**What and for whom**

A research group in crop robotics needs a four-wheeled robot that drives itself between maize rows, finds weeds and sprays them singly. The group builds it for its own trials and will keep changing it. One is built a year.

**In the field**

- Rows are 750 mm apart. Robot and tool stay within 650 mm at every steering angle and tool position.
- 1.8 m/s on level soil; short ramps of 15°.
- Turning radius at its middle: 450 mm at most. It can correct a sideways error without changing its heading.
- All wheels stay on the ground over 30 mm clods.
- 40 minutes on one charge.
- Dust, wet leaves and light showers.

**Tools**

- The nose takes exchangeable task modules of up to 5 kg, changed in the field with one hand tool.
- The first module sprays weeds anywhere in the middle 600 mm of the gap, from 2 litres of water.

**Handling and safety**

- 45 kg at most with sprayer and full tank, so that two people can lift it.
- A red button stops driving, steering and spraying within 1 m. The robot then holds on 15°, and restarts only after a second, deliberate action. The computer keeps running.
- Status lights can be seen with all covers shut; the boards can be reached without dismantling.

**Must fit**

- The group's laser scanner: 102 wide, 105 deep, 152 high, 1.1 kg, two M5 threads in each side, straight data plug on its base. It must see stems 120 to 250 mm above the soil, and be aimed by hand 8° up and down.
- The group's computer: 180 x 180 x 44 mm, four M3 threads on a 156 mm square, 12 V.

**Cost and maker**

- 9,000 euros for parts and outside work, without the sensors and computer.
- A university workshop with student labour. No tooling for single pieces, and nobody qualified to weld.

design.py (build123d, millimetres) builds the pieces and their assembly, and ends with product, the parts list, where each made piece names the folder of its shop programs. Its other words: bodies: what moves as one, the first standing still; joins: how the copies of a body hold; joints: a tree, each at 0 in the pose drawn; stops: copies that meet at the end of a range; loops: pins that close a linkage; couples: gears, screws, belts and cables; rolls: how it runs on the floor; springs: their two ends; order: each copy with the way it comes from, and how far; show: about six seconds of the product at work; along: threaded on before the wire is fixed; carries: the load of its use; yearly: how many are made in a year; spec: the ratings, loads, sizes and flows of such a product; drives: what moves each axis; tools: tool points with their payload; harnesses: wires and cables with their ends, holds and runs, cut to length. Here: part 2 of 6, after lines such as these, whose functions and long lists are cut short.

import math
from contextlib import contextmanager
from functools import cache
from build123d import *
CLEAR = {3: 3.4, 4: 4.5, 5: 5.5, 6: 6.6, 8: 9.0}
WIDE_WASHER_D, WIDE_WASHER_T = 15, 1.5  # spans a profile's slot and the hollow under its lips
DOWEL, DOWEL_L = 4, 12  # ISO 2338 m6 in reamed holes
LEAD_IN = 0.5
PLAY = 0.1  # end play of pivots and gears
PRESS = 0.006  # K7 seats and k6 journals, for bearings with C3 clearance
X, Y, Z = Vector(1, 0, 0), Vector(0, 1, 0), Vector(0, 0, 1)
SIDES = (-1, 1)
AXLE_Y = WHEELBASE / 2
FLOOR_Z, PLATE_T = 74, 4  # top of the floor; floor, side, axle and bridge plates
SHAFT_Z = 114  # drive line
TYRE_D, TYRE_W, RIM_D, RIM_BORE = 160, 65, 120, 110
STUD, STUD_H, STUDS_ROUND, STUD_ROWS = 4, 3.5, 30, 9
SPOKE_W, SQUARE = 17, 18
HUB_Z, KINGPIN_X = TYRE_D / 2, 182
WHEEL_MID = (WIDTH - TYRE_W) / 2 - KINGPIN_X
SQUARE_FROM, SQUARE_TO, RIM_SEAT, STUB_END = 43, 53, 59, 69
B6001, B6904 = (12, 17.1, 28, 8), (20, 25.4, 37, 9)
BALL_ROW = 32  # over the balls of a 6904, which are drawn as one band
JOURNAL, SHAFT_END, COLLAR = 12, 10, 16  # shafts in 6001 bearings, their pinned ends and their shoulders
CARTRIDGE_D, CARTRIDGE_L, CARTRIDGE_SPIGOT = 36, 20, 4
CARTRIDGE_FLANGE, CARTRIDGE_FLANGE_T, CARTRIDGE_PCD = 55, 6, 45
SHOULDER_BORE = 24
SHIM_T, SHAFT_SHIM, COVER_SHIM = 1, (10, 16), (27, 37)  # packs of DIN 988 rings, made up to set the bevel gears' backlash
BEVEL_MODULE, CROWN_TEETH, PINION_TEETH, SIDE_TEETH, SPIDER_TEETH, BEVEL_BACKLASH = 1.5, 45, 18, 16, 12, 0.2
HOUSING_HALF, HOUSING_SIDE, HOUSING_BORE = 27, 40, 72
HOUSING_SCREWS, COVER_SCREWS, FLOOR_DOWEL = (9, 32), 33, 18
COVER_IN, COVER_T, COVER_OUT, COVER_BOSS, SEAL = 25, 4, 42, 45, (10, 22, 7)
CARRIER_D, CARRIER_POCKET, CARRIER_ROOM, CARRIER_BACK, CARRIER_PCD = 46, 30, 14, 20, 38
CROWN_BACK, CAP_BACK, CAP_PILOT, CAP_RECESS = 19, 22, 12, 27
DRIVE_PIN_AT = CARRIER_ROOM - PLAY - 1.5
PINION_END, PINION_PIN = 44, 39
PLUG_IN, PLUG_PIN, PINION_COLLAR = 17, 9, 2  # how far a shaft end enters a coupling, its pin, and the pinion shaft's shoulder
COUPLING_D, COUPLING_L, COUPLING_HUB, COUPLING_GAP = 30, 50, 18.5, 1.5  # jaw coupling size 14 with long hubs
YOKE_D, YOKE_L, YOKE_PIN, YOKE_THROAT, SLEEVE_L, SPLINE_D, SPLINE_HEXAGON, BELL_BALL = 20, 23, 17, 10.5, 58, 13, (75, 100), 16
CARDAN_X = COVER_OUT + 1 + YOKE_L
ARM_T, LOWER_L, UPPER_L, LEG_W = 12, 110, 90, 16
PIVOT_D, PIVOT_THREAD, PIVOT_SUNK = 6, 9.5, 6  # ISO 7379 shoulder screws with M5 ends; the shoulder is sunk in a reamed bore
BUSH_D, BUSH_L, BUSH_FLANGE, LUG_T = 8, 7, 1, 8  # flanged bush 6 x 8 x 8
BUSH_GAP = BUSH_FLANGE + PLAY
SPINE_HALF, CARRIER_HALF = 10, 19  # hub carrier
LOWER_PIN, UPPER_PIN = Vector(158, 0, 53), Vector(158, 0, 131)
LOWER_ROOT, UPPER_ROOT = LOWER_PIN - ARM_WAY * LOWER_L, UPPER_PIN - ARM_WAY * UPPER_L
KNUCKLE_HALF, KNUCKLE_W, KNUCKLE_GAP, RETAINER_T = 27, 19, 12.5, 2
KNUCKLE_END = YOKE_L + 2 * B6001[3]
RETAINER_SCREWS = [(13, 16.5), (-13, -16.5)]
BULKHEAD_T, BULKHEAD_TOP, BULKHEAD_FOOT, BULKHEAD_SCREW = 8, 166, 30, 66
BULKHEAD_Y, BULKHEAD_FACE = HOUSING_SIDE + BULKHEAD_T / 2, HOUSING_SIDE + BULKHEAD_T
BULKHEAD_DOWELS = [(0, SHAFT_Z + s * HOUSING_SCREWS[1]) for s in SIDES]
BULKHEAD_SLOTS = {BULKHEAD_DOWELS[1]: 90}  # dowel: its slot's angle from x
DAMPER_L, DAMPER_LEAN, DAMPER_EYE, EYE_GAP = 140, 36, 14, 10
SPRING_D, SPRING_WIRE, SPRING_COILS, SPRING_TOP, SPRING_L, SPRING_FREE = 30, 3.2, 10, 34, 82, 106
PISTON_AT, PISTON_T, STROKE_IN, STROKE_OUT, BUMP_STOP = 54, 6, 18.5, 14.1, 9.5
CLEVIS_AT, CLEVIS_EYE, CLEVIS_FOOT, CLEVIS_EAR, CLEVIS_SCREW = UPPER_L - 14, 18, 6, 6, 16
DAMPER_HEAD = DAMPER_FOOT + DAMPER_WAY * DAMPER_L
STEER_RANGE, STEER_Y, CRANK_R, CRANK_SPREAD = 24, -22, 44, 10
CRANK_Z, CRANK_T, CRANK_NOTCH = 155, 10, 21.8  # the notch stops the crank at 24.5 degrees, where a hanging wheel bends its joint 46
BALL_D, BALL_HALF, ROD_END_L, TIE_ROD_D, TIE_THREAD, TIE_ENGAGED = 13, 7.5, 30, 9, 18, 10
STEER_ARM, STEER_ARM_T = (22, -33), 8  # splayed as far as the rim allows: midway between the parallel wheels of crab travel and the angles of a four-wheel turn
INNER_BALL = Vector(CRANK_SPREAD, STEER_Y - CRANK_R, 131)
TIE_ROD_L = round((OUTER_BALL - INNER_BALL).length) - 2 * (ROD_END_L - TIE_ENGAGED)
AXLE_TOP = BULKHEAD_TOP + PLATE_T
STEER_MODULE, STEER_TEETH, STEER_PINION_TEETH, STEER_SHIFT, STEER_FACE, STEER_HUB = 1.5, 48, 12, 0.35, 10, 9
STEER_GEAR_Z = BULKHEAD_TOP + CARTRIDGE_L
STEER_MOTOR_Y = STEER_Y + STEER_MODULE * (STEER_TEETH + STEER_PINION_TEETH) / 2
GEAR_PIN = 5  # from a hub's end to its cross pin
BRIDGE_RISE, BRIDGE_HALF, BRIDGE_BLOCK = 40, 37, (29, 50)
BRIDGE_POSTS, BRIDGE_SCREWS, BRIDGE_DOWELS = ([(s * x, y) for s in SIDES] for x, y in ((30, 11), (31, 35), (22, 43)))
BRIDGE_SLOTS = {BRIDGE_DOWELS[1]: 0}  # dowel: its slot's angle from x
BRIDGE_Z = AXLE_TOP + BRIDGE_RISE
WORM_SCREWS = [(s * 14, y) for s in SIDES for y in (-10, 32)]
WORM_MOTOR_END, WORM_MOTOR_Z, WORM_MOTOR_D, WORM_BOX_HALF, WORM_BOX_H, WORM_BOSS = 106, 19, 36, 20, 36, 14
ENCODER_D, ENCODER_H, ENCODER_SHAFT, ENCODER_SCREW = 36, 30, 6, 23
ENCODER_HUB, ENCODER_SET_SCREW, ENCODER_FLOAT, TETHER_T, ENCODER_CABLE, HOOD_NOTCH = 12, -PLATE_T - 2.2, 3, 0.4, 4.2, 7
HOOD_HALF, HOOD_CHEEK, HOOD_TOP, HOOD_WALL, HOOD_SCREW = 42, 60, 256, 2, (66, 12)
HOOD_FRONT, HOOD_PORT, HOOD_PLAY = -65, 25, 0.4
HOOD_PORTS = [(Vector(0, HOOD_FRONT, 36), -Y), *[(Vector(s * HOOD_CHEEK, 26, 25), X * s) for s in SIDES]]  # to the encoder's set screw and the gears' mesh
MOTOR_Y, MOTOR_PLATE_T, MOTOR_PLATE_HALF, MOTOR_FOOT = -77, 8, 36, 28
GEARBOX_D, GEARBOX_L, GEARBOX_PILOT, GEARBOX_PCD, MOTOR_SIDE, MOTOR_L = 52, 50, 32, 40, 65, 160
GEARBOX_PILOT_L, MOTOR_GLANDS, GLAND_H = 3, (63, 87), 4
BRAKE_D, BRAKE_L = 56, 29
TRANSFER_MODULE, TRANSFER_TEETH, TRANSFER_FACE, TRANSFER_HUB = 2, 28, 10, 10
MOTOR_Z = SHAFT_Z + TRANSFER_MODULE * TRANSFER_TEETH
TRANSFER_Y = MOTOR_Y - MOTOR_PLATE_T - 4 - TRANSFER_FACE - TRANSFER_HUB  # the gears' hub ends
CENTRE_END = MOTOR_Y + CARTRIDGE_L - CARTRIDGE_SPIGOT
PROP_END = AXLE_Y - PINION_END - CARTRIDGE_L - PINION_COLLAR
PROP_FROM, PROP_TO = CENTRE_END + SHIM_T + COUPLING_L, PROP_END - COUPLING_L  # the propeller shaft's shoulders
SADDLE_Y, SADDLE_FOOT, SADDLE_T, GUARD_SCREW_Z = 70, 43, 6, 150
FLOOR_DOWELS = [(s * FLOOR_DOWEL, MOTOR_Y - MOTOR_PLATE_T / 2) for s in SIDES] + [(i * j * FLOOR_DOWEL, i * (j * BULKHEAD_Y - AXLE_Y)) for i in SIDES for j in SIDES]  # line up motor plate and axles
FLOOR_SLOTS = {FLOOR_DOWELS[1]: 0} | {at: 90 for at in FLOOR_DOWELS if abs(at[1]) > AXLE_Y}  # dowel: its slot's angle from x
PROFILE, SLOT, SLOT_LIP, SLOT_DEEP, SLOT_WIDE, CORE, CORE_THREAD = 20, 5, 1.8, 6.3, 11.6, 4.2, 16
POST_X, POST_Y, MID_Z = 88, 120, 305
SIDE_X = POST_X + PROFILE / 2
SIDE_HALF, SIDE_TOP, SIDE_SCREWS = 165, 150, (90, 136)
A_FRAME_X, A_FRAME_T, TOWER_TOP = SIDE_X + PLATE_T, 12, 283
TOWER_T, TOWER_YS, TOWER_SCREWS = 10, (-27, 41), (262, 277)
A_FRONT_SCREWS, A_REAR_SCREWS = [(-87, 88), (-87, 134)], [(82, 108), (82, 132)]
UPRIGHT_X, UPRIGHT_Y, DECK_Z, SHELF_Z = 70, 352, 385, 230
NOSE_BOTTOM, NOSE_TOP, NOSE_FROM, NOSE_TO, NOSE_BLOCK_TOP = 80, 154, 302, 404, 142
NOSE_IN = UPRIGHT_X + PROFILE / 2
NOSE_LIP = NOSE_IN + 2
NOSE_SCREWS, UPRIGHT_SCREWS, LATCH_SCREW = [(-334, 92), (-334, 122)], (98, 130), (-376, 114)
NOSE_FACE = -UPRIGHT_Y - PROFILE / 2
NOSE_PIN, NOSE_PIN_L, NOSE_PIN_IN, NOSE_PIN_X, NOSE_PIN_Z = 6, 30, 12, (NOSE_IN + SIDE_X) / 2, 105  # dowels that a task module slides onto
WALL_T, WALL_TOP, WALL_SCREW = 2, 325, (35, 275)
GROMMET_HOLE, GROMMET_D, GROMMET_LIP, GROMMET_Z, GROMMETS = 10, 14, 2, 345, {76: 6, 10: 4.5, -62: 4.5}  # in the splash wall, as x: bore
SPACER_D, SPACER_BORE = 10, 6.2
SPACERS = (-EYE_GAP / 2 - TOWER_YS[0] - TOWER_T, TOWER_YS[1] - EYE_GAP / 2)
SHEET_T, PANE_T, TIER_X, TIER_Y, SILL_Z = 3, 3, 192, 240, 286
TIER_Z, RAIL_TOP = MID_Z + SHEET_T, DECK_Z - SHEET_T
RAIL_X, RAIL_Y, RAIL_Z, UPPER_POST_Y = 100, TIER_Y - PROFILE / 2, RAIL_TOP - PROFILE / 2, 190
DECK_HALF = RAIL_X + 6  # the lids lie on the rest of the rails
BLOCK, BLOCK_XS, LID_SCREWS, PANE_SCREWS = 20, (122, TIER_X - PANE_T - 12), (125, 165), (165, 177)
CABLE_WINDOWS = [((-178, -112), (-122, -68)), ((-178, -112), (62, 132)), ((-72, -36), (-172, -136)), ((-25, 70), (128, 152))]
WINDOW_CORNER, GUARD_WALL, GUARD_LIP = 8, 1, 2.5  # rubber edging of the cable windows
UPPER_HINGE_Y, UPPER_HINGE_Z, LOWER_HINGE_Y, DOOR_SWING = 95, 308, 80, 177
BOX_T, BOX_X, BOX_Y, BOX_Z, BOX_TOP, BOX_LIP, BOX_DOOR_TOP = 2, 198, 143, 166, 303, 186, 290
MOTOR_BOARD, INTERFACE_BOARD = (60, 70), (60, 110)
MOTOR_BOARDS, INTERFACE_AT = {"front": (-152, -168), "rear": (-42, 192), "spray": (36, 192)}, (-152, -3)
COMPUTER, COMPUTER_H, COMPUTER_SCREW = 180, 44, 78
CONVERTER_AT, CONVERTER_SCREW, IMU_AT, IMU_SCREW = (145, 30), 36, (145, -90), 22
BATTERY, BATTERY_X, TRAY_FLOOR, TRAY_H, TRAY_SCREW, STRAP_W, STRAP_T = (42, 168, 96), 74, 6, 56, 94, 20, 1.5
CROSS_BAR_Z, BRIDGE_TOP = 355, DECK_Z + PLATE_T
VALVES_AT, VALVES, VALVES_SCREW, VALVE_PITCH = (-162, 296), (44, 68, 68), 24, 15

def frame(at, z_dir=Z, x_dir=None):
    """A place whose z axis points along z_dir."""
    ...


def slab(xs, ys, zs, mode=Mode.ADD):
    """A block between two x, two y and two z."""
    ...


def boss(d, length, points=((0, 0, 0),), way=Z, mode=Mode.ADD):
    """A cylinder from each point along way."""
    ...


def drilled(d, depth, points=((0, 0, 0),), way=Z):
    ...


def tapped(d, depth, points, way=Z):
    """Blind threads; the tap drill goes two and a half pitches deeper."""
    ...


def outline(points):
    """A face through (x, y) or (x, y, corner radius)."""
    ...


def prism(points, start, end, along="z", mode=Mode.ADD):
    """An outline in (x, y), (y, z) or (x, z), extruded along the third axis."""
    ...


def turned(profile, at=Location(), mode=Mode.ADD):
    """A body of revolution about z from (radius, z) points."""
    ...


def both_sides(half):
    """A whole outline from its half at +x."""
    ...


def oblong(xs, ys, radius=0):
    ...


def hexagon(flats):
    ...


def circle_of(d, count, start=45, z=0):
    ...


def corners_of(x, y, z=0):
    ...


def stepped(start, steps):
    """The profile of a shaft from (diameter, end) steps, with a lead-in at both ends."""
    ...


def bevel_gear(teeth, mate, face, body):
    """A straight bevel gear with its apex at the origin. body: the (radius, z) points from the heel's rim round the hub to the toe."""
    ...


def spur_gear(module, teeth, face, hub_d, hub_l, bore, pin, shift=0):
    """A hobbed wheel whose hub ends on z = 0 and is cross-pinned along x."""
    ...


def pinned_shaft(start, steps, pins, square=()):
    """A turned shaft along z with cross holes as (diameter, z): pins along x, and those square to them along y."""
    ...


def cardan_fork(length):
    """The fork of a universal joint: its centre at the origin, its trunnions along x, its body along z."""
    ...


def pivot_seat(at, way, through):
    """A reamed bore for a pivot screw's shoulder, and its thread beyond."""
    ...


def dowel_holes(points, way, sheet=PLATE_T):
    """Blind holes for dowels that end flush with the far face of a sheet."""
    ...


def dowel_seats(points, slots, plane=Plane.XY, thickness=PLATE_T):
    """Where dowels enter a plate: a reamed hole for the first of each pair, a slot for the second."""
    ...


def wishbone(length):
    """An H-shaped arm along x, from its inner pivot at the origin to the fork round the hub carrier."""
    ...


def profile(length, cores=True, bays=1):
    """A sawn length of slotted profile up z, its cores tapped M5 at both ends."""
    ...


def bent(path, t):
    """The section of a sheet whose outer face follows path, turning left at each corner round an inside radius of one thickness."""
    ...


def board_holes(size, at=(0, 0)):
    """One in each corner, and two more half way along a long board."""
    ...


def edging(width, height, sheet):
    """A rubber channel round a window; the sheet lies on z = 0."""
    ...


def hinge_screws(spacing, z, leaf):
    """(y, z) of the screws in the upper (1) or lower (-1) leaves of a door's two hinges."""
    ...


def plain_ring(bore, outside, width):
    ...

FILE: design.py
@cache
def make_bearing_6904_outer_ring():
    with BuildPart() as ring:
        add(plain_ring(B6904[1] + PLAY, B6904[2], B6904[3]))
        drilled(BALL_ROW + PLAY, B6904[3] / 3 + PLAY, [(0, 0, B6904[3] / 3 - PLAY / 2)])
    return ring.part


@cache
def make_shaft_seal():
    bore, outside, width = SEAL
    with BuildPart() as seal:
        turned([(bore / 2 + 0.6, 0), (outside / 2, 0), (outside / 2, width), (outside / 2 - 1.4, width), (outside / 2 - 1.4, 1.4), (bore / 2 + 1.8, 1.4),
                (bore / 2 + 1.8, width - 1), (bore / 2 + 0.6, width - 1), (bore / 2, width - 2)])
    return seal.part


@cache
def make_shoulder_screw(length):
    r = PIVOT_D / 2 - 0.01
    with BuildPart() as screw:
        turned([(0, -PIVOT_THREAD), (2.5, -PIVOT_THREAD), (2.5, 0), (r, 0), (r, length), (5, length), (5, length + 4), (4.5, length + 4.5), (0, length + 4.5)])
        prism(hexagon(3), length + 2, length + 5, mode=Mode.SUBTRACT)
    return screw.part


@cache
def make_wide_washer(d):
    return plain_ring(d + 0.3, WIDE_WASHER_D, WIDE_WASHER_T)


@cache
def make_shaft_shim():
    return plain_ring(*SHAFT_SHIM, SHIM_T)


@cache
def make_cover_shim():
    return plain_ring(*COVER_SHIM, SHIM_T)


def jaws(turns, start, end):
    """Sectors of 30 degrees round a jaw coupling's axis."""
    for turn in turns:
        section = Rot(0, 0, turn - 15) * (Plane.XZ * outline(oblong((SHAFT_END / 2 + 2, COUPLING_D / 2), (start, end))))
        revolve(section, Axis.Z, 30)


@cache
def make_coupling_hub():
    with BuildPart() as hub:
        turned(stepped(0, [(COUPLING_D, COUPLING_HUB)])[:3] + [(COUPLING_D / 2, COUPLING_HUB), (0, COUPLING_HUB)])
        jaws(range(0, 360, 120), COUPLING_HUB, COUPLING_L - COUPLING_HUB - COUPLING_GAP)
        drilled(SHAFT_END, COUPLING_HUB)
        drilled(3, COUPLING_D, [(-COUPLING_D / 2, 0, PLUG_PIN)], X)
    return hub.part


@cache
def make_coupling_spider():
    ends = (COUPLING_HUB + COUPLING_GAP, COUPLING_L - COUPLING_HUB - COUPLING_GAP)
    with BuildPart() as spider:
        turned(oblong((SHAFT_END / 2, SHAFT_END / 2 + 2), ends))
        jaws(range(30, 360, 60), *ends)
    return spider.part


@cache
def make_pivot_bush():
    with BuildPart() as bush:
        boss(12, BUSH_FLANGE)
        boss(BUSH_D, BUSH_L, way=-Z)
        drilled(PIVOT_D + 0.05, BUSH_L + BUSH_FLANGE, [(0, 0, -BUSH_L)])
    return bush.part


# ---------------------------------------------------------------- differential and drive line
@cache
def make_differential_housing():
    side = HOUSING_SIDE
    with BuildPart() as housing:
        prism(oblong((-side, side), (-side, side), 3), -HOUSING_HALF, HOUSING_HALF, "x")
        drilled(HOUSING_BORE, 2 * HOUSING_HALF, [(-HOUSING_HALF, 0, 0)], X)
        drilled(CARTRIDGE_D - 2, side, [(0, side, 0)], -Y)  # the pinion's way in
        for s in SIDES:
            tapped(4, 9, [(s * HOUSING_HALF, y, z) for y, z, _ in corners_of(COVER_SCREWS, COVER_SCREWS)], X * -s)
            tapped(5, 9, [(x, s * side, z) for x, z, _ in corners_of(*HOUSING_SCREWS)], Y * -s)
            dowel_holes([(0, s * side, j * HOUSING_SCREWS[1]) for j in SIDES], Y * -s, DOWEL_L / 2)
    return housing.part


@cache
def make_differential_cover():
    seat, face = COVER_IN + B6904[3] + SHIM_T, HOUSING_HALF + COVER_T
    spigot, bore = HOUSING_BORE / 2 - 0.02, B6904[2] / 2 + 0.01  # H7: the cover slides over the bearing by hand
    with BuildPart() as cover:
        prism(oblong((-HOUSING_SIDE + 1, HOUSING_SIDE - 1), (-HOUSING_SIDE + 1, HOUSING_SIDE - 1), 6), HOUSING_HALF, face)
        turned([(0, COVER_IN), (spigot - LEAD_IN, COVER_IN), (spigot, COVER_IN + LEAD_IN), (spigot, face), (COVER_BOSS / 2, face),
                (COVER_BOSS / 2, COVER_OUT - 1), (COVER_BOSS / 2 - 1, COVER_OUT), (0, COVER_OUT)])
        turned([(0, COVER_IN), (bore + LEAD_IN, COVER_IN), (bore, COVER_IN + LEAD_IN), (bore, seat),
                (SEAL[1] / 2, seat), (SEAL[1] / 2, COVER_OUT - LEAD_IN), (SEAL[1] / 2 + LEAD_IN, COVER_OUT), (0, COVER_OUT)], mode=Mode.SUBTRACT)  # seats of the 6904 bearing and the 10 x 22 seal
        drilled(CLEAR[4], COVER_T, corners_of(COVER_SCREWS, COVER_SCREWS, HOUSING_HALF))
    return cover.part


@cache
def make_differential_carrier():
    half = CARRIER_POCKET / 2
    with BuildPart() as carrier:
        turned(stepped(-CARRIER_ROOM, [(CARRIER_D, CARRIER_BACK), (SHOULDER_BORE, COVER_IN), (B6904[0] + PRESS, COVER_IN + B6904[3])]))
        prism(oblong((-half, half), (-half, half), 6.5), -CARRIER_ROOM, CARRIER_ROOM, mode=Mode.SUBTRACT)
        drilled(SHAFT_END, COVER_OUT)
        drilled(6, CARRIER_D, [(-CARRIER_D / 2, 0, 0)], X)
        deep, *others = circle_of(CARRIER_PCD, 4, 0, -CARRIER_ROOM)
        drilled(4, CARRIER_ROOM, [deep])  # tapped down to the cross pin, for its set screw
        tapped(4, 7, others)
    return carrier.part


@cache
def make_carrier_cap():
    """Closes the carrier; its spigot centres the crown wheel and enters the gears' pocket."""
    steps = [(CARRIER_POCKET - 0.02, CROWN_BACK), (CARRIER_D, CAP_BACK), (SHOULDER_BORE, COVER_IN), (B6904[0] + PRESS, COVER_IN + B6904[3])]
    with BuildPart() as cap:
        turned(stepped(CAP_PILOT, steps))
        drilled(CAP_RECESS, CARRIER_ROOM)
        drilled(SHAFT_END, COVER_OUT)
        drilled(CLEAR[4], CAP_BACK - CROWN_BACK, circle_of(CARRIER_PCD, 4, 0, CROWN_BACK))
    return cap.part


@cache
def make_crown_wheel():
    bore, web = CARRIER_POCKET / 2, CARRIER_D / 2 + 0.3
    with BuildPart() as crown:
        bevel_gear(CROWN_TEETH, PINION_TEETH, 10, [(None, CROWN_BACK), (bore, CROWN_BACK), (bore, CARRIER_ROOM), (web, CARRIER_ROOM), (web, None)])
        drilled(CLEAR[4], CROWN_BACK - CARRIER_ROOM, circle_of(CARRIER_PCD, 4, 0, CARRIER_ROOM))
    return crown.part


@cache
def make_bevel_pinion():
    with BuildPart() as pinion:
        bevel_gear(PINION_TEETH, CROWN_TEETH, 10, [(10, 35.5), (10, PINION_END - SHIM_T), (SHAFT_END / 2, PINION_END - SHIM_T), (SHAFT_END / 2, None)])
        drilled(3, 20, [(-10, 0, PINION_PIN)], X)
    return pinion.part


@cache
def make_side_gear():
    back = CARRIER_ROOM - PLAY
    with BuildPart() as gear:
        bevel_gear(SIDE_TEETH, SPIDER_TEETH, 5, [(None, back), (SHAFT_END / 2, back), (SHAFT_END / 2, None)])
        slab((-8.5, 8.5), (-1.52, 1.52), (DRIVE_PIN_AT - 1.5, back), Mode.SUBTRACT)  # the drive pin lies here
    return gear.part


@cache
def make_spider_gear():
    back = CARRIER_POCKET / 2 - PLAY
    with BuildPart() as gear:
        bevel_gear(SPIDER_TEETH, SIDE_TEETH, 5, [(None, back), (3.03, back), (3.03, None)])
    return gear.part


@cache
def make_output_shaft():
    return pinned_shaft(7, [(SHAFT_END - 0.04, CARDAN_X - YOKE_THROAT - 1)], [(3, DRIVE_PIN_AT), (3, CARDAN_X - YOKE_PIN)])


@cache
def make_pinion_shaft():
    end = AXLE_Y - PROP_END
    steps = [(SHAFT_END - 0.02, PINION_END + LEAD_IN), (JOURNAL + PRESS, end - PINION_COLLAR), (COLLAR, end), (SHAFT_END - 0.02, end + PLUG_IN)]
    return pinned_shaft(26, steps, [(3, PINION_PIN)], [(3, end + PLUG_PIN)])


@cache
def make_centre_shaft():
    steps = [(SHAFT_END - 0.02, TRANSFER_Y), (JOURNAL - 0.02, TRANSFER_Y + TRANSFER_HUB + TRANSFER_FACE), (COLLAR, CENTRE_END - CARTRIDGE_L), (JOURNAL + PRESS, CENTRE_END), (SHAFT_END - 0.02, CENTRE_END + SHIM_T + PLUG_IN)]
    return pinned_shaft(TRANSFER_Y - PLUG_IN, steps, [(4, TRANSFER_Y + GEAR_PIN)], [(3, TRANSFER_Y - PLUG_PIN), (3, CENTRE_END + SHIM_T + PLUG_PIN)])


@cache
def make_rear_propeller_shaft():
    """Floats between two jaw couplings."""
    steps = [(SHAFT_END - 0.02, PROP_FROM), (COLLAR, PROP_TO), (SHAFT_END - 0.02, PROP_TO + PLUG_IN)]
    return pinned_shaft(PROP_FROM - PLUG_IN, steps, [(3, PROP_FROM - PLUG_PIN), (3, PROP_TO + PLUG_PIN)])


@cache
def make_bearing_spacer():
    """Between a cartridge's inner rings, so that no pressing force goes through the balls."""
    return plain_ring(JOURNAL + 0.2, COLLAR, CARTRIDGE_L - 2 * B6001[3])


@cache
def make_bearing_cartridge():
    """Holds two 6001 bearings; its flange seats on z = 0."""
    low, high, r, seat = -CARTRIDGE_SPIGOT, CARTRIDGE_L - CARTRIDGE_SPIGOT, CARTRIDGE_D / 2 - 0.02, (B6001[2] - PRESS) / 2
    with BuildPart() as cartridge:
        turned(stepped(low, [(2 * r, 0), (CARTRIDGE_FLANGE, CARTRIDGE_FLANGE_T), (2 * r, high)]))
        turned([(0, low), (seat + LEAD_IN, low), (seat, low + LEAD_IN), (seat, low + B6001[3]), (SHOULDER_BORE / 2, low + B6001[3]), (SHOULDER_BORE / 2, high - B6001[3]),
                (seat, high - B6001[3]), (seat, high - LEAD_IN), (seat + LEAD_IN, high), (0, high)], mode=Mode.SUBTRACT)
        drilled(CLEAR[4], CARTRIDGE_FLANGE_T, circle_of(CARTRIDGE_PCD, 4))
    return cartridge.part


@cache
def make_transfer_gear():
    return spur_gear(TRANSFER_MODULE, TRANSFER_TEETH, TRANSFER_FACE, 24, TRANSFER_HUB, JOURNAL, 4)


@cache
def make_drive_motor():
    """Gearbox face on y = 0, motor, controller and brake behind it, cable glands on top."""
    half, end = MOTOR_SIDE / 2, GEARBOX_L + MOTOR_L
    with BuildPart() as motor:
        boss(GEARBOX_D, GEARBOX_L, way=Y)
        boss(GEARBOX_PILOT - 0.04, GEARBOX_PILOT_L, way=-Y)
        prism(oblong((-half, half), (-half, half), 9), GEARBOX_L, end, "y")
        boss(BRAKE_D, BRAKE_L, [(0, end, 0)], Y)
        boss(16, GLAND_H, [(0, y, half) for y in MOTOR_GLANDS])
        drilled(JOURNAL + PLAY, GEARBOX_PILOT_L + 20, [(0, -GEARBOX_PILOT_L, 0)], Y)
        drilled(5, 10, [(x, 0, z) for x, z, _ in circle_of(GEARBOX_PCD, 4)], Y)
    return motor.part


@cache
def make_drive_motor_shaft():
    return pinned_shaft(TRANSFER_Y, [(JOURNAL - 0.02, MOTOR_Y + 20 - PLAY)], [(4, TRANSFER_Y + GEAR_PIN)])


@cache
def make_motor_plate():
    """Stands across the robot; x and z as in the robot, its rear face on y = 0."""
    t, half = MOTOR_PLATE_T, MOTOR_PLATE_HALF
    with BuildPart() as plate:
        prism(both_sides([(half, FLOOR_Z), (half, MOTOR_Z + half, 20)]), -t, 0, "y")
        for z, bore, pcd, d in ((MOTOR_Z, COLLAR, GEARBOX_PCD, CLEAR[5]), (SHAFT_Z, CARTRIDGE_D, CARTRIDGE_PCD, 4)):
            drilled(bore, t, [(0, 0, z)], -Y)
            drilled(d, t, [(x, 0, z + up) for x, up, _ in circle_of(pcd, 4)], -Y)
        drilled(GEARBOX_PILOT, GEARBOX_PILOT_L + 0.2, [(0, 0, MOTOR_Z)], -Y)
        tapped(5, 9, [(s * MOTOR_FOOT, -t / 2, FLOOR_Z) for s in SIDES])
        dowel_holes([(s * FLOOR_DOWEL, -t / 2, FLOOR_Z) for s in SIDES], Z)
        for s in SIDES:
            tapped(4, 7, [(s * half, -t / 2, GUARD_SCREW_Z)], X * -s)
    return plate.part


@cache
def make_gear_guard():
    half, front = MOTOR_PLATE_HALF, TRANSFER_Y - MOTOR_Y - 3
    with BuildPart() as guard:
        prism(both_sides([(half + 2, FLOOR_Z + 1), (half + 2, MOTOR_Z + half + 2.5, 22)]), front, 0, "y")
        prism(both_sides([(half, FLOOR_Z), (half, MOTOR_Z + half + 0.5, 20)]), front + 2, 0, "y", Mode.SUBTRACT)
        prism(both_sides([(COUPLING_D / 2 + 2, FLOOR_Z), (COUPLING_D / 2 + 2, SHAFT_Z + COUPLING_D / 2 + 2, 16)]), front, 0, "y", Mode.SUBTRACT)
        drilled(CLEAR[4], 2 * half + 4, [(-half - 2, -MOTOR_PLATE_T / 2, GUARD_SCREW_Z)], X)
    return guard.part


@cache
def make_motor_saddle():
    half, seat = MOTOR_SIDE / 2 + 0.3, MOTOR_Z - MOTOR_SIDE / 2
    with BuildPart() as saddle:
        prism(both_sides([(half - 8, seat - 8, 8), (half - 8, FLOOR_Z), (SADDLE_FOOT + 7, FLOOR_Z), (SADDLE_FOOT + 7, FLOOR_Z + SADDLE_T), (half + 4, FLOOR_Z + SADDLE_T),
                          (half + 4, seat + 20), (half, seat + 20), (half, seat, 8)]), -8, 8, "y")
        drilled(CLEAR[4], SADDLE_T, [(s * SADDLE_FOOT, 0, FLOOR_Z) for s in SIDES])
    return saddle.part


@cache
def make_cardan_yoke():
    with BuildPart() as yoke:
        cardan_fork(YOKE_L - 1)
        boss(COLLAR, 1, [(0, 0, YOKE_L - 1)])
        drilled(SHAFT_END, YOKE_L, [(0, 0, YOKE_THROAT)])
        drilled(3, YOKE_D, [(-YOKE_D / 2, 0, YOKE_PIN)], X)
    return yoke.part


@cache
def make_cardan_cross():
    with BuildPart() as cross:
        Box(8, 8, 6)
        for way in (X, Y):
            boss(5.5, 11.9, [way * -5.95], way)
            boss(4, 17.6, [way * -8.8], way)
    return cross.part


@cache
def make_cardan_sleeve():
    with BuildPart() as sleeve:
        cardan_fork(SLEEVE_L)
        drilled(SPLINE_D + PLAY, 20, [(0, 0, SLEEVE_L)], -Z)
        prism(hexagon(10 + PLAY), 14, SLEEVE_L, mode=Mode.SUBTRACT)
    return sleeve.part


@cache
def make_cardan_spline():
    with BuildPart() as spline:
        Sphere(BELL_BALL / 2)
        turned([(0, 0), (4.5, 0), (4.5, 14), (SPLINE_D / 2, 20), (SPLINE_D / 2, SPLINE_HEXAGON[0]), (0, SPLINE_HEXAGON[0])])
        prism(hexagon(10), *SPLINE_HEXAGON)
    return spline.part


@cache
def make_cardan_bell():
    """The outer race of the constant-velocity joint on the kingpin's axis."""
    with BuildPart() as bell:
        turned([(0, -1), (11, -1), (11, 8), (YOKE_D / 2, YOKE_THROAT), (YOKE_D / 2, YOKE_L - 1), (COLLAR / 2, YOKE_L - 1), (COLLAR / 2, YOKE_L), (0, YOKE_L)])
        Sphere(BELL_BALL / 2 + 0.03, mode=Mode.SUBTRACT)
        drilled(SHAFT_END, YOKE_L, [(0, 0, YOKE_THROAT)])
        drilled(3, YOKE_D, [(-YOKE_D / 2, 0, YOKE_PIN)], X)
    return bell.part


# ---------------------------------------------------------------- suspension and wheels
def bulkhead():
    """Carries the wishbones' pivots; x and z as in the robot, the face against the differential on y = 0."""
    t, low, high = BULKHEAD_T, LOWER_ROOT, UPPER_ROOT
    prism(both_sides([(low.X - 12, FLOOR_Z, 5), (low.X - 7, low.Z - 9, 3), (low.X + 9, low.Z - 9, 7), (low.X + 9, low.Z + 6, 5), (41, low.Z + 22, 8),
                      (41, high.Z - 12, 8), (high.X + 10, high.Z - 8, 6), (high.X + 10, BULKHEAD_TOP, 3)]), 0, t, "y")
    drilled(BUSH_D, t, [(s * p.X, 0, p.Z) for s in SIDES for p in (low, high)], Y)
    drilled(CLEAR[5], t, [(x, 0, SHAFT_Z + z) for x, z, _ in corners_of(*HOUSING_SCREWS)], Y)
    dowel_seats(BULKHEAD_DOWELS, BULKHEAD_SLOTS, Plane.XZ, t)
    dowel_holes([(FLOOR_DOWEL, t / 2, FLOOR_Z)], Z)
    tapped(5, 9, [(s * BULKHEAD_FOOT, t / 2, FLOOR_Z) for s in SIDES])
    tapped(4, 7, [(s * BULKHEAD_SCREW, t / 2, BULKHEAD_TOP) for s in SIDES], -Z)


@cache
def make_inner_bulkhead():
    with BuildPart() as plate:
        bulkhead()
        drilled(CARTRIDGE_D, BULKHEAD_T, [(0, 0, SHAFT_Z)], Y)
        drilled(4, BULKHEAD_T, [(x, 0, SHAFT_Z + z) for x, z, _ in circle_of(CARTRIDGE_PCD, 4)], Y)
    return plate.part


@cache
def make_outer_bulkhead():
    with BuildPart() as plate:
        bulkhead()
        prism(oblong((-30, 30), (SHAFT_Z - 24, SHAFT_Z + 24), 6), 0, BULKHEAD_T, "y", Mode.SUBTRACT)
        prism(oblong((-CRANK_NOTCH, CRANK_NOTCH), (CRANK_Z - 3, BULKHEAD_TOP + 10), 3.5), 0, BULKHEAD_T, "y", Mode.SUBTRACT)  # the crank's hard stops
    return plate.part


@cache
def make_lower_wishbone():
    with BuildPart() as arm:
        wishbone(LOWER_L)
    return arm.part


@cache
def make_upper_wishbone():
    with BuildPart() as arm:
        wishbone(UPPER_L)
        drilled(4, ARM_T, [(CLEVIS_AT, s * CLEVIS_SCREW, -ARM_T / 2) for s in SIDES])
    return arm.part


@cache
def make_damper_clevis():
    r, ear = DAMPER_EYE / 2, EYE_GAP / 2 + CLEVIS_EAR
    with BuildPart() as clevis:
        prism(both_sides([(r, 0), (r, CLEVIS_EYE + r, r - 1)]), -ear, ear, "y")
        slab((-r, r), (-EYE_GAP / 2, EYE_GAP / 2), (CLEVIS_FOOT, CLEVIS_EYE + r), Mode.SUBTRACT)
        slab((-r, r), (-CLEVIS_SCREW - 5, CLEVIS_SCREW + 5), (0, CLEVIS_FOOT))
        drilled(6.1, 2 * ear, [(0, -ear, CLEVIS_EYE)], Y)
        drilled(CLEAR[4], CLEVIS_FOOT, [(0, s * CLEVIS_SCREW, 0) for s in SIDES])
    return clevis.part


@cache
def make_hub_carrier():
    """The origin is where the kingpin meets the wheel's axis."""
    x, low, high = LOWER_PIN.X - KINGPIN_X, LOWER_PIN.Z - HUB_Z, UPPER_PIN.Z - HUB_Z
    lug = KNUCKLE_HALF + BUSH_GAP
    with BuildPart() as carrier:
        prism([(x - 6, low - 6, 5), (x + 12, -lug - LUG_T, 5), (8, -lug - LUG_T), (8, -lug), (x + 5, -lug, 3.5), (x + 5, lug, 3.5), (8, lug), (8, lug + LUG_T),
               (x + 6, lug + LUG_T, 6), (x + 6, high + 6, 5.5), (x - 6, high + 6, 5.5)], -SPINE_HALF, SPINE_HALF, "y")
        slab((x - 6, x + 5), (-CARRIER_HALF, CARRIER_HALF), (-17, lug + LUG_T))
        prism(oblong((-13, 13), (-11, lug), 4), x - 6, x + 9, "x", Mode.SUBTRACT)  # the half shaft's window
        drilled(PIVOT_D, 2 * SPINE_HALF, [(x, -SPINE_HALF, z) for z in (low, high)], Y)
        drilled(BUSH_D, 2 * (lug + LUG_T), [(0, 0, -lug - LUG_T)])
    return carrier.part


@cache
def make_knuckle():
    """Alike above and below, so that it serves left and right."""
    half, (ax, ay) = KNUCKLE_HALF, STEER_ARM
    with BuildPart() as knuckle:
        prism([(-7, -8, 6), (YOKE_L - 3, -8, 4.5), (YOKE_L - 3, -KNUCKLE_W), (KNUCKLE_END, -KNUCKLE_W), (KNUCKLE_END, KNUCKLE_W), (YOKE_L - 3, KNUCKLE_W), (YOKE_L - 3, 8, 4.5), (-7, 8, 6)], -half, half)
        slab((-8, YOKE_L - 3), (-KNUCKLE_W, KNUCKLE_W), (-KNUCKLE_GAP, KNUCKLE_GAP), Mode.SUBTRACT)
        prism([(YOKE_L - 3, 5 - KNUCKLE_W), (YOKE_L - 3, -KNUCKLE_W - 1, 5), (ax - 7, ay + 2, 5), (ax - 7, ay - 7, 5), (ax + 6, ay - 7, 5), (KNUCKLE_END, -KNUCKLE_W)], -STEER_ARM_T / 2, STEER_ARM_T / 2)
        drilled(B6001[2] - PRESS, 2 * B6001[3], [(KNUCKLE_END, 0, 0)], -X)  # seat of two 6001 bearings
        drilled(SHOULDER_BORE, 3, [(YOKE_L, 0, 0)], -X)
        drilled(5, 2 * half, [(ax, ay, -half)])
        for s in SIDES:
            pivot_seat((0, 0, s * half), Z * -s, half)
        tapped(3, 7, [(KNUCKLE_END, y, z) for y, z in RETAINER_SCREWS], -X)
    return knuckle.part


@cache
def make_bearing_retainer():
    with BuildPart() as plate:
        prism(oblong((-KNUCKLE_W, KNUCKLE_W), (-KNUCKLE_HALF, KNUCKLE_HALF), 3), 0, RETAINER_T)
        drilled(SHOULDER_BORE, RETAINER_T)
        drilled(CLEAR[3], RETAINER_T, RETAINER_SCREWS)
    return plate.part


@cache
def make_stub_axle():
    steps = [(SHAFT_END - 0.02, YOKE_L), (JOURNAL + PRESS, KNUCKLE_END), (COLLAR, SQUARE_FROM), (24, SQUARE_TO), (8, STUB_END)]
    with BuildPart() as axle:
        turned(stepped(YOKE_THROAT + 1, steps))
        slab((-SQUARE / 2, SQUARE / 2), (-SQUARE / 2, SQUARE / 2), (0, STUB_END), Mode.INTERSECT)  # the rim's 18 mm square drive
        drilled(3, YOKE_D, [(-YOKE_D / 2, 0, YOKE_PIN)], X)
    return axle.part

@cache
def make_rim():
    inner, outer, r = WHEEL_MID - TYRE_W / 2 + 2, WHEEL_MID + TYRE_W / 2 - 2, RIM_BORE / 2
    with BuildPart() as rim:
        with BuildSketch(Plane.XY.offset(RIM_SEAT - 3)):
            with PolarLocations(r / 2, 3):
                Rectangle(r, SPOKE_W)
        extrude(amount=7)
        with BuildSketch(Plane.XY.offset(RIM_SEAT + 2.5)):
            with PolarLocations(r / 2 + 7, 3):
                RectangleRounded(r - 20, SPOKE_W - 6, 2)
        extrude(amount=2, mode=Mode.SUBTRACT)
        turned([(r, inner), (RIM_D / 2, inner), (RIM_D / 2, inner + 2), (r + 2, inner + 2), (r + 2, outer - 2), (RIM_D / 2, outer - 2), (RIM_D / 2, outer), (r, outer)])
        boss(31, RIM_SEAT + 4 - SQUARE_FROM, [(0, 0, SQUARE_FROM)])
        slab(*[(-SQUARE / 2 - 0.05, SQUARE / 2 + 0.05)] * 2, (SQUARE_FROM, SQUARE_TO), Mode.SUBTRACT)
        drilled(8.2, STUB_END)
        drilled(21, 5, [(0, 0, RIM_SEAT)])
    return rim.part


@cache
def make_tyre():
    half, crown, bead = TYRE_W / 2, TYRE_D / 2 - STUD_H, RIM_BORE / 2 + 2
    side = [(crown, half, 5), (RIM_D / 2, half), (RIM_D / 2, half - 4), (bead, half - 4), (bead, half - 7), (RIM_D / 2 + 3, half - 7), (RIM_D / 2 + 3, half - 4), (crown - 3, half - 4)]
    with BuildPart() as tyre:
        turned([*side, *[(p[0], -p[1], *p[2:]) for p in reversed(side)]])
        studs = []
        for row in range(STUD_ROWS):
            z, edge = (TYRE_W - 7) * (row / (STUD_ROWS - 1) - 0.5), row in (0, STUD_ROWS - 1)
            studs += [Rot(0, 0, 360 * (k + row % 2 / 2) / STUDS_ROUND) * Pos(TYRE_D / 2 - 2.5, 0, z) * Rot(0 if edge else 45, 0, 0) for k in range(STUDS_ROUND)]
        with Locations(*studs):
            Box(5, STUD, STUD)
    return tyre.part


@cache
def make_tyre_insert():
    with BuildPart() as foam:
        turned(oblong((RIM_BORE / 2 + 2, TYRE_D / 2 - STUD_H - 3), (7 - TYRE_W / 2, TYRE_W / 2 - 7)))
    return foam.part


def damper_eye(z, way):
    half = EYE_GAP / 2 - PLAY
    boss(DAMPER_EYE, 2 * half, [(0, -half, z)], Y)
    slab((-6, 6), (-half, half), (z, z + way * 15))
    drilled(6.1, EYE_GAP, [(0, -EYE_GAP / 2, z)], Y)


@cache
def make_damper_body():
    """Hangs down z from its eye at the origin."""
    top, bottom = STROKE_IN - PISTON_AT, -PISTON_AT - PISTON_T - STROKE_OUT
    with BuildPart() as body:
        turned([(0, -13), (8, -13), (11.5, -16), (11.5, 7 - SPRING_TOP), (10, 7 - SPRING_TOP), (10, -84), (7, -88), (3.03, -88), (3.03, bottom), (8.03, bottom), (8.03, top), (0, top)])
        damper_eye(0, -1)
    return body.part


@cache
def make_damper_collar():
    with BuildPart() as collar:
        turned(oblong((10, 16), (-SPRING_TOP, 7 - SPRING_TOP)))
        drilled(3, 7, circle_of(33, 12, z=-SPRING_TOP))
    return collar.part


@cache
def make_damper_rod():
    seat = -SPRING_TOP - SPRING_L
    with BuildPart() as rod:
        turned([(0, -PISTON_AT), (8, -PISTON_AT), (8, -PISTON_AT - PISTON_T), (3, -PISTON_AT - PISTON_T), (3, seat - 6), (8, seat - 6), (8, seat - 11), (0, seat - 11)])
        damper_eye(-DAMPER_L, 1)
    return rod.part


@cache
def make_damper_seat():
    """Slotted, so that it slides onto the rod under the lifted spring."""
    seat = -SPRING_TOP - SPRING_L
    with BuildPart() as cup:
        turned([(3, seat + BUMP_STOP), (7, seat + BUMP_STOP), (7, seat + 3), (11.3, seat + 3), (11.3, seat), (16, seat), (16, seat - 2.5), (10, seat - 8), (8.05, seat - 8), (8.05, seat - 6), (3, seat - 6)])
        slab((-16, 0), (-3, 3), (seat - 8, seat + BUMP_STOP), Mode.SUBTRACT)
    return cup.part


@cache
def make_damper_spring():
    return plain_ring(SPRING_D - 2 * SPRING_WIRE, SPRING_D, SPRING_L)


# ---------------------------------------------------------------- steering
@cache
def make_axle_plate():
    with BuildPart() as plate:
        prism(both_sides([(73, BULKHEAD_FACE + 4, 4), (73, -52, 4), (58, -62, 6), (58, -100, 4)]), 0, PLATE_T)
        drilled(CARTRIDGE_D, PLATE_T, [(0, STEER_Y)])
        dowel_seats(BRIDGE_DOWELS, BRIDGE_SLOTS)
        drilled(4, PLATE_T, [(x, STEER_Y + y) for x, y, _ in circle_of(CARTRIDGE_PCD, 4)] + [(s * HOOD_SCREW[0], HOOD_SCREW[1]) for s in SIDES])
        drilled(CLEAR[4], PLATE_T, corners_of(BULKHEAD_SCREW, BULKHEAD_Y) + BRIDGE_POSTS + BRIDGE_SCREWS)
    return plate.part


@cache
def make_steering_crank():
    nose, drop = CRANK_SPREAD + 7, INNER_BALL.Z + BALL_HALF - CRANK_Z
    with BuildPart() as crank:
        prism(both_sides([(12, 12, 10), (12, -10, 5), (9, -16, 8), (9, 7 - CRANK_R, 4.5), (nose, 7 - CRANK_R, 3), (nose, -7 - CRANK_R, 3)]), 0, CRANK_T)
        prism(oblong((-nose, nose), (-7 - CRANK_R, 7 - CRANK_R), 3), drop, 0)
        drilled(JOURNAL, CRANK_T)
        drilled(4, 24, [(-12, 0, CRANK_T / 2)], X)
        tapped(5, 11, [(s * CRANK_SPREAD, -CRANK_R, drop) for s in SIDES])
    return crank.part


@cache
def make_steering_shaft():
    steps = [(JOURNAL - 0.02, CRANK_Z + CRANK_T), (COLLAR, BULKHEAD_TOP), (JOURNAL + PRESS, BRIDGE_Z - 5), (ENCODER_SHAFT - 0.02, BRIDGE_Z + 16)]
    return pinned_shaft(CRANK_Z, steps, [(4, CRANK_Z + CRANK_T / 2), (4, STEER_GEAR_Z + GEAR_PIN)])


@cache
def make_steering_gear():
    return spur_gear(STEER_MODULE, STEER_TEETH, STEER_FACE, 24, STEER_HUB, JOURNAL, 4, -STEER_SHIFT)


@cache
def make_steering_pinion():
    return spur_gear(STEER_MODULE, STEER_PINION_TEETH, STEER_FACE + 1, 15, STEER_HUB - 0.5, 8, 3, STEER_SHIFT)


@cache
def make_bridge_block():
    """Its dowels hold the steering motor at the gears' centre distance, and it closes the hood's inboard end."""
    front, back = BRIDGE_BLOCK
    with BuildPart() as block:
        prism(both_sides([(BRIDGE_HALF, back), (BRIDGE_HALF, front, 2), (25, front, 2), (14, back - 6, 6)]), 0, BRIDGE_RISE)
        for z, way in ((0, Z), (BRIDGE_RISE, -Z)):
            tapped(4, 8, [(x, y, z) for x, y in BRIDGE_SCREWS], way)
            dowel_holes([(x, y, z) for x, y in BRIDGE_DOWELS], way)
    return block.part


@cache
def make_steering_bridge():
    with BuildPart() as plate:
        prism(both_sides([(22, STEER_MOTOR_Y + 40, 4), (BRIDGE_HALF, BRIDGE_BLOCK[1] + 2, 4), (BRIDGE_HALF, 2, 4), (29, STEER_Y - 19, 10)]), 0, PLATE_T)
        drilled(WORM_BOSS, PLATE_T, [(0, STEER_Y), (0, STEER_MOTOR_Y)])
        dowel_seats(BRIDGE_DOWELS, BRIDGE_SLOTS)
        drilled(CLEAR[4], PLATE_T, BRIDGE_POSTS + BRIDGE_SCREWS + [(x, STEER_MOTOR_Y + y) for x, y in WORM_SCREWS])
        drilled(3, PLATE_T, [(s * ENCODER_SCREW, STEER_Y) for s in SIDES])
    return plate.part


@cache
def make_steering_motor():
    """Worm gearbox on z = 0, the motor lying along y."""
    with BuildPart() as motor:
        prism(both_sides([(WORM_BOX_HALF, -17, 6), (WORM_BOX_HALF, 41, 2)]), 0, WORM_BOX_H)
        boss(WORM_MOTOR_D, WORM_MOTOR_END - 41, [(0, 41, WORM_MOTOR_Z)], Y)
        boss(WORM_BOSS - 0.03, 3, way=-Z)
        drilled(8 + PLAY, 23, [(0, 0, -3)])
        drilled(4, 8, WORM_SCREWS)
    return motor.part


@cache
def make_steering_motor_shaft():
    return pinned_shaft(STEER_GEAR_Z, [(7.98, BRIDGE_Z + PLATE_T + 20 - PLAY)], [(3, STEER_GEAR_Z + GEAR_PIN)])


@cache
def make_encoder():
    with BuildPart() as encoder:
        boss(ENCODER_D, ENCODER_H - ENCODER_FLOAT, [(0, 0, ENCODER_FLOAT)])
        chamfer(encoder.edges().sort_by(Axis.Z)[-1], 2)
        drilled(ENCODER_HUB + PLAY, 18)
    return encoder.part


@cache
def make_encoder_tether():
    """A leaf that keeps the encoder from turning, and lets it ride on its shaft."""
    t, knee, toe = TETHER_T, ENCODER_D / 2 + 1, ENCODER_SCREW + 4
    with BuildPart() as leaf:
        prism(both_sides([(knee + t, ENCODER_FLOAT), (knee + t, t), (toe, t), (toe, 0), (knee, 0), (knee, ENCODER_FLOAT - t)]), -10, 10, "y")
        drilled(ENCODER_HUB + 2, ENCODER_FLOAT)
        drilled(CLEAR[3], t, [(s * ENCODER_SCREW, 0) for s in SIDES])
    return leaf.part


@cache
def make_encoder_hub():
    with BuildPart() as hub:
        turned(oblong((ENCODER_SHAFT / 2, ENCODER_HUB / 2), (ENCODER_SET_SCREW - 2.4, 18 - PLAY)))
        drilled(3, ENCODER_HUB, [(0, 0, ENCODER_SET_SCREW)], -Y)
    return hub.part


@cache
def make_steering_hood():
    w, top, bridge, box = HOOD_WALL, HOOD_TOP - AXLE_TOP, BRIDGE_RISE + PLATE_T + HOOD_PLAY, WORM_BOX_HALF + HOOD_PLAY
    with BuildPart() as hood:
        prism([(HOOD_FRONT, 0), (HOOD_FRONT, top - 20, 8), (-50, top, 8), (38, top, 8), (48, top - 14), (48, 0)], -HOOD_HALF, HOOD_HALF, "x")
        prism([(-38, 0), (0, 44, 6), (42, 44, 6), (52, 26, 6), (46, 0)], -HOOD_CHEEK, HOOD_CHEEK, "x")
        prism(oblong((-HOOD_SCREW[0] - 6, HOOD_SCREW[0] + 6), (HOOD_SCREW[1] - 8, HOOD_SCREW[1] + 8), 4), 0, PLATE_T)
        prism([(w + HOOD_FRONT, 0), (w + HOOD_FRONT, top - 20.7, 6), (-49, top - w, 6), (37, top - w, 6), (46, top - 14.6), (46, 0)], w - HOOD_HALF, HOOD_HALF - w, "x", Mode.SUBTRACT)
        prism([(-35, 0), (1, 44 - w, 4), (40.5, 44 - w, 4), (49.5, 25.5, 4), (43.5, 0)], w - HOOD_CHEEK, HOOD_CHEEK - w, "x", Mode.SUBTRACT)
        prism(both_sides([(BRIDGE_HALF + HOOD_PLAY, 0), (BRIDGE_HALF + HOOD_PLAY, bridge), (box, bridge), (box, bridge + WORM_BOX_H)]), 30, 60, "y", Mode.SUBTRACT)  # fits round block and gearbox
        slab((-box - HOOD_NOTCH, 0), (30, 60), (bridge, bridge + HOOD_NOTCH), Mode.SUBTRACT)
        for at, out in HOOD_PORTS:
            drilled(HOOD_PORT, w, [at], -out)
        drilled(CLEAR[4], PLATE_T, [(s * HOOD_SCREW[0], HOOD_SCREW[1]) for s in SIDES])
    return hood.part


@cache
def make_hood_plug():
    """Its flange lies on z = 0, and its bead catches behind the wall."""
    r = HOOD_PORT / 2
    with BuildPart() as plug:
        turned([(0, 1.5), (r + 1.5, 1.5), (r + 2.5, 0), (r, 0), (r, -HOOD_WALL), (r + 0.6, -HOOD_WALL), (r - 0.5, -HOOD_WALL - 2), (r - 2, -HOOD_WALL - 2), (r - 2, 0), (0, 0)])
    return plug.part


@cache
def make_rod_end():
    with BuildPart() as eye:
        Cylinder(9.5, 5)
        turned([(0, 7), (2.4, 7), (5, 14), (5, ROD_END_L), (0, ROD_END_L)], frame((0, 0, 0), X))
        drilled(6, TIE_ENGAGED + 3, [(ROD_END_L, 0, 0)], -X)
        Sphere(BALL_D / 2 + 0.03, mode=Mode.SUBTRACT)
    return eye.part


@cache
def make_rod_end_ball():
    with BuildPart() as ball:
        Sphere(BALL_D / 2)
        Cylinder(3.75, 2 * BALL_HALF)
        Cylinder(2.55, 2 * BALL_HALF, mode=Mode.SUBTRACT)
    return ball.part


@cache
def make_tie_rod():
    half = TIE_ROD_L / 2
    return pinned_shaft(-half, [(6, TIE_THREAD - half), (TIE_ROD_D, half - TIE_THREAD), (6, half)], [])


# ---------------------------------------------------------------- frame
@cache
def make_floor():
    half = [(A_FRAME_X, SIDE_HALF, 4), (36, SIDE_HALF, 6), (36, UPRIGHT_Y - 36, 8), (NOSE_IN, UPRIGHT_Y - 14, 4), (NOSE_IN, UPRIGHT_Y + 10, 2), (44, UPRIGHT_Y + 10, 4), (36, UPRIGHT_Y - 10, 6)]
    with BuildPart() as floor:
        prism(both_sides([*[(p[0], -p[1], p[2]) for p in reversed(half)], *half]), 0, PLATE_T)
        holes = corners_of(POST_X, POST_Y) + corners_of(UPRIGHT_X, UPRIGHT_Y) + corners_of(BULKHEAD_FOOT, AXLE_Y - BULKHEAD_Y) + corners_of(BULKHEAD_FOOT, AXLE_Y + BULKHEAD_Y)
        drilled(CLEAR[5], PLATE_T, holes + [(s * MOTOR_FOOT, MOTOR_Y - MOTOR_PLATE_T / 2) for s in SIDES])
        dowel_seats(FLOOR_DOWELS, FLOOR_SLOTS)
        drilled(4, PLATE_T, [(s * SADDLE_FOOT, SADDLE_Y) for s in SIDES] + [(BATTERY_X, s * TRAY_SCREW) for s in SIDES])
    return floor.part


@cache
def make_post():
    with BuildPart() as post:
        profile(MID_Z - FLOOR_Z)
    return post.part


@cache
def make_front_upright():
    with BuildPart() as upright:
        profile(DECK_Z - FLOOR_Z)
        drilled(CLEAR[5], PROFILE, [(-PROFILE / 2, 0, CROSS_BAR_Z - FLOOR_Z)], X)
        drilled(CLEAR[4], PROFILE, [(-PROFILE / 2, 0, z - FLOOR_Z) for z in UPRIGHT_SCREWS], X)
    return upright.part


@cache
def make_rear_upright():
    with BuildPart() as upright:
        profile(SHELF_Z - FLOOR_Z)
        drilled(CLEAR[4], PROFILE, [(-PROFILE / 2, 0, z - FLOOR_Z) for z in UPRIGHT_SCREWS], X)
    return upright.part


@cache
def make_side_plate():
    """Drawn flat: its x is the robot's y, its y the robot's z."""
    with BuildPart() as plate:
        prism(both_sides([(SIDE_HALF, FLOOR_Z, 2), (SIDE_HALF, SIDE_TOP, 8)]), 0, PLATE_T)
        drilled(CLEAR[4], PLATE_T, [(s * POST_Y, z) for s in SIDES for z in SIDE_SCREWS])
        drilled(4, PLATE_T, [(s * (AXLE_Y - y), z) for s in SIDES for y, z in A_REAR_SCREWS])
    return plate.part


@cache
def make_a_frame():
    """Drawn flat: its x is the axle's y, its y the height. The damper leans out between its legs."""
    with BuildPart() as plate:
        prism([(54, TOWER_TOP, 2), (-29, TOWER_TOP, 2), (-29, 256, 10), (-95, 146, 12), (-95, NOSE_BOTTOM, 2), (-79, NOSE_BOTTOM, 2), (-79, 143, 12), (-2, 273, 14), (34, 273, 14),
               (74, 134, 12), (74, 98, 3), (90, 98, 3), (90, 134, 12), (54, 254, 10)], 0, A_FRAME_T)
        drilled(CLEAR[4], A_FRAME_T, [(y + TOWER_T / 2, z) for y in TOWER_YS for z in TOWER_SCREWS] + A_FRONT_SCREWS + A_REAR_SCREWS)
    return plate.part


@cache
def make_tower_plate():
    """Drawn flat: its y is the height."""
    with BuildPart() as plate:
        prism(both_sides([(A_FRAME_X, TOWER_TOP), (A_FRAME_X, 254), (58, 254, 6), (46, 265, 6)]), 0, TOWER_T)
        drilled(6.1, TOWER_T, [(s * DAMPER_HEAD.X, DAMPER_HEAD.Z) for s in SIDES])
        drilled(4, TOWER_T, [(s * WALL_SCREW[0], WALL_SCREW[1]) for s in SIDES])
        for s in SIDES:
            tapped(4, 9, [(s * A_FRAME_X, z, TOWER_T / 2) for z in TOWER_SCREWS], X * -s)
    return plate.part


@cache
def make_end_wall():
    with BuildPart() as wall:
        prism(both_sides([(A_FRAME_X, WALL_TOP, 3), (A_FRAME_X, TOWER_TOP + 1, 2), (52, TOWER_TOP + 1, 3), (44, WALL_SCREW[1] - 8, 3)]), 0, WALL_T)
        drilled(CLEAR[4], WALL_T, [(s * WALL_SCREW[0], WALL_SCREW[1]) for s in SIDES])
    return wall.part


@cache
def make_splash_wall():
    """Shuts the computer bay toward tank and pump, from the end wall up to the deck."""
    with BuildPart() as wall:
        prism(oblong((-DECK_HALF - 1.8, DECK_HALF + 1.8), (WALL_TOP + 0.2, RAIL_TOP - 0.2), 1), 0, WALL_T)
        drilled(CLEAR[5], WALL_T, [(s * RAIL_X, RAIL_Z) for s in SIDES])
        drilled(GROMMET_HOLE, WALL_T, [(x, GROMMET_Z) for x in GROMMETS])
    return wall.part


@cache
def make_grommet(bore):
    with BuildPart() as grommet:
        boss(GROMMET_HOLE, WALL_T)
        boss(GROMMET_D, GROMMET_LIP, [(0, 0, -GROMMET_LIP), (0, 0, WALL_T)])
        drilled(bore, WALL_T + 2 * GROMMET_LIP, [(0, 0, -GROMMET_LIP)])
    return grommet.part


@cache
def make_short_spacer():
    return plain_ring(SPACER_BORE, SPACER_D, SPACERS[0])


@cache
def make_long_spacer():
    return plain_ring(SPACER_BORE, SPACER_D, SPACERS[1])


@cache
def make_nose_block():
    with BuildPart() as block:
        prism(oblong((NOSE_FACE, -NOSE_FROM), (NOSE_BOTTOM, NOSE_BLOCK_TOP), 2), 0, SIDE_X - NOSE_IN)
        drilled(NOSE_PIN, NOSE_PIN_IN + 2, [(NOSE_FACE, NOSE_PIN_Z, NOSE_PIN_X - NOSE_IN)], X)
        drilled(4, SIDE_X - NOSE_IN, NOSE_SCREWS + [(y - AXLE_Y, z) for y, z in A_FRONT_SCREWS] + [(-UPRIGHT_Y, z) for z in UPRIGHT_SCREWS])
    return block.part


@cache
def make_left_nose_angle():
    """Takes the task modules; cut from an angle section, as it stands at the front left."""
    with BuildPart() as angle:
        prism([(-NOSE_FROM, NOSE_BOTTOM), (-NOSE_FROM, NOSE_TOP), (-NOSE_TO, NOSE_TOP), (-NOSE_TO, 118), (-342, NOSE_BOTTOM)], SIDE_X, A_FRAME_X, "x")
        slab((NOSE_LIP, A_FRAME_X), (-NOSE_TO, -NOSE_FROM), (NOSE_TOP - PLATE_T, NOSE_TOP))
        drilled(CLEAR[4], PLATE_T, [(SIDE_X, y, z) for y, z in NOSE_SCREWS] + [(SIDE_X, y - AXLE_Y, z) for y, z in A_FRONT_SCREWS], X)
        drilled(4, PLATE_T, [(SIDE_X, *LATCH_SCREW)], X)
    return angle.part


@cache
def make_right_nose_angle():
    with BuildPart() as angle:
        mirror(make_left_nose_angle(), Plane.YZ)
    return angle.part


@cache
def make_module_latch():
    """Its screw is the origin, and -x points forward."""
    with BuildPart() as latch:  # the end of its screw pegs a task module to the nose; the tongue carries no catch
        prism([(2, -8, 3), (14, 10, 3), (8, 26, 6), (-18, 14, 6), (-18, 3, 3)], 0, PLATE_T)
        prism([(7, 10), (3, 20), (-13, 12), (-13, 5), (-10, 5), (-10, 10), (1.5, 16), (4, 9)], 0, PLATE_T, mode=Mode.SUBTRACT)
        drilled(CLEAR[4], PLATE_T)
    return latch.part


# ---------------------------------------------------------------- decks and boxes
@cache
def make_mid_deck():
    drop = SILL_Z - MID_Z
    with BuildPart() as deck:
        prism(bent([(TIER_X, drop), (TIER_X, SHEET_T), (-TIER_X, SHEET_T), (-TIER_X, drop)], SHEET_T), -TIER_Y, TIER_Y, "y")
        x, y = VALVES_AT
        prism([(x - 22, TIER_Y), (-A_FRAME_X - 3, TIER_Y), (x + 22, y + VALVES[1] / 2, 4), (x - 22, y + VALVES[1] / 2, 4)], 0, SHEET_T)
        for xs, ys in CABLE_WINDOWS:
            prism(oblong(xs, ys, WINDOW_CORNER), 0, SHEET_T, mode=Mode.SUBTRACT)
        drilled(CLEAR[5], SHEET_T, corners_of(POST_X, POST_Y) + corners_of(RAIL_X, UPPER_POST_Y))
        drilled(CLEAR[4], SHEET_T, [(x, y + s * VALVES_SCREW) for s in SIDES])
        boards = [p for at in MOTOR_BOARDS.values() for p in board_holes(MOTOR_BOARD, at)] + board_holes(INTERFACE_BOARD, INTERFACE_AT)
        drilled(CLEAR[3], SHEET_T, boards + corners_of(COMPUTER_SCREW, COMPUTER_SCREW) + [p for x in BLOCK_XS for p in corners_of(x, TIER_Y - BLOCK / 2)])
        drilled(3, SHEET_T, [(x, y + s * pitch) for (x, y), pitch in ((CONVERTER_AT, CONVERTER_SCREW), (IMU_AT, IMU_SCREW)) for s in SIDES])
        for s in SIDES:
            drilled(3, SHEET_T, [(s * TIER_X, y, z - MID_Z) for y, z in hinge_screws(UPPER_HINGE_Y, UPPER_HINGE_Z, -1)], X * -s)
    return deck.part


@cache
def make_edge_guard(width, height):
    return edging(width, height, SHEET_T)


@cache
def make_box_edge_guard(width, height):
    return edging(width, height, BOX_T)


@cache
def make_upper_post():
    with BuildPart() as post:
        profile(RAIL_TOP - PROFILE - TIER_Z)
    return post.part


@cache
def make_cross_rail():
    half = TIER_X - PANE_T
    with BuildPart() as rail:
        profile(2 * half)
        drilled(CLEAR[5], PROFILE, [(-PROFILE / 2, 0, half + s * RAIL_X) for s in SIDES], X)
    return rail.part


@cache
def make_deck_rail():
    half = TIER_Y - PROFILE
    with BuildPart() as rail:
        profile(2 * half)
        drilled(CLEAR[5], PROFILE, [(-PROFILE / 2, 0, half + s * UPPER_POST_Y) for s in SIDES], X)
    return rail.part
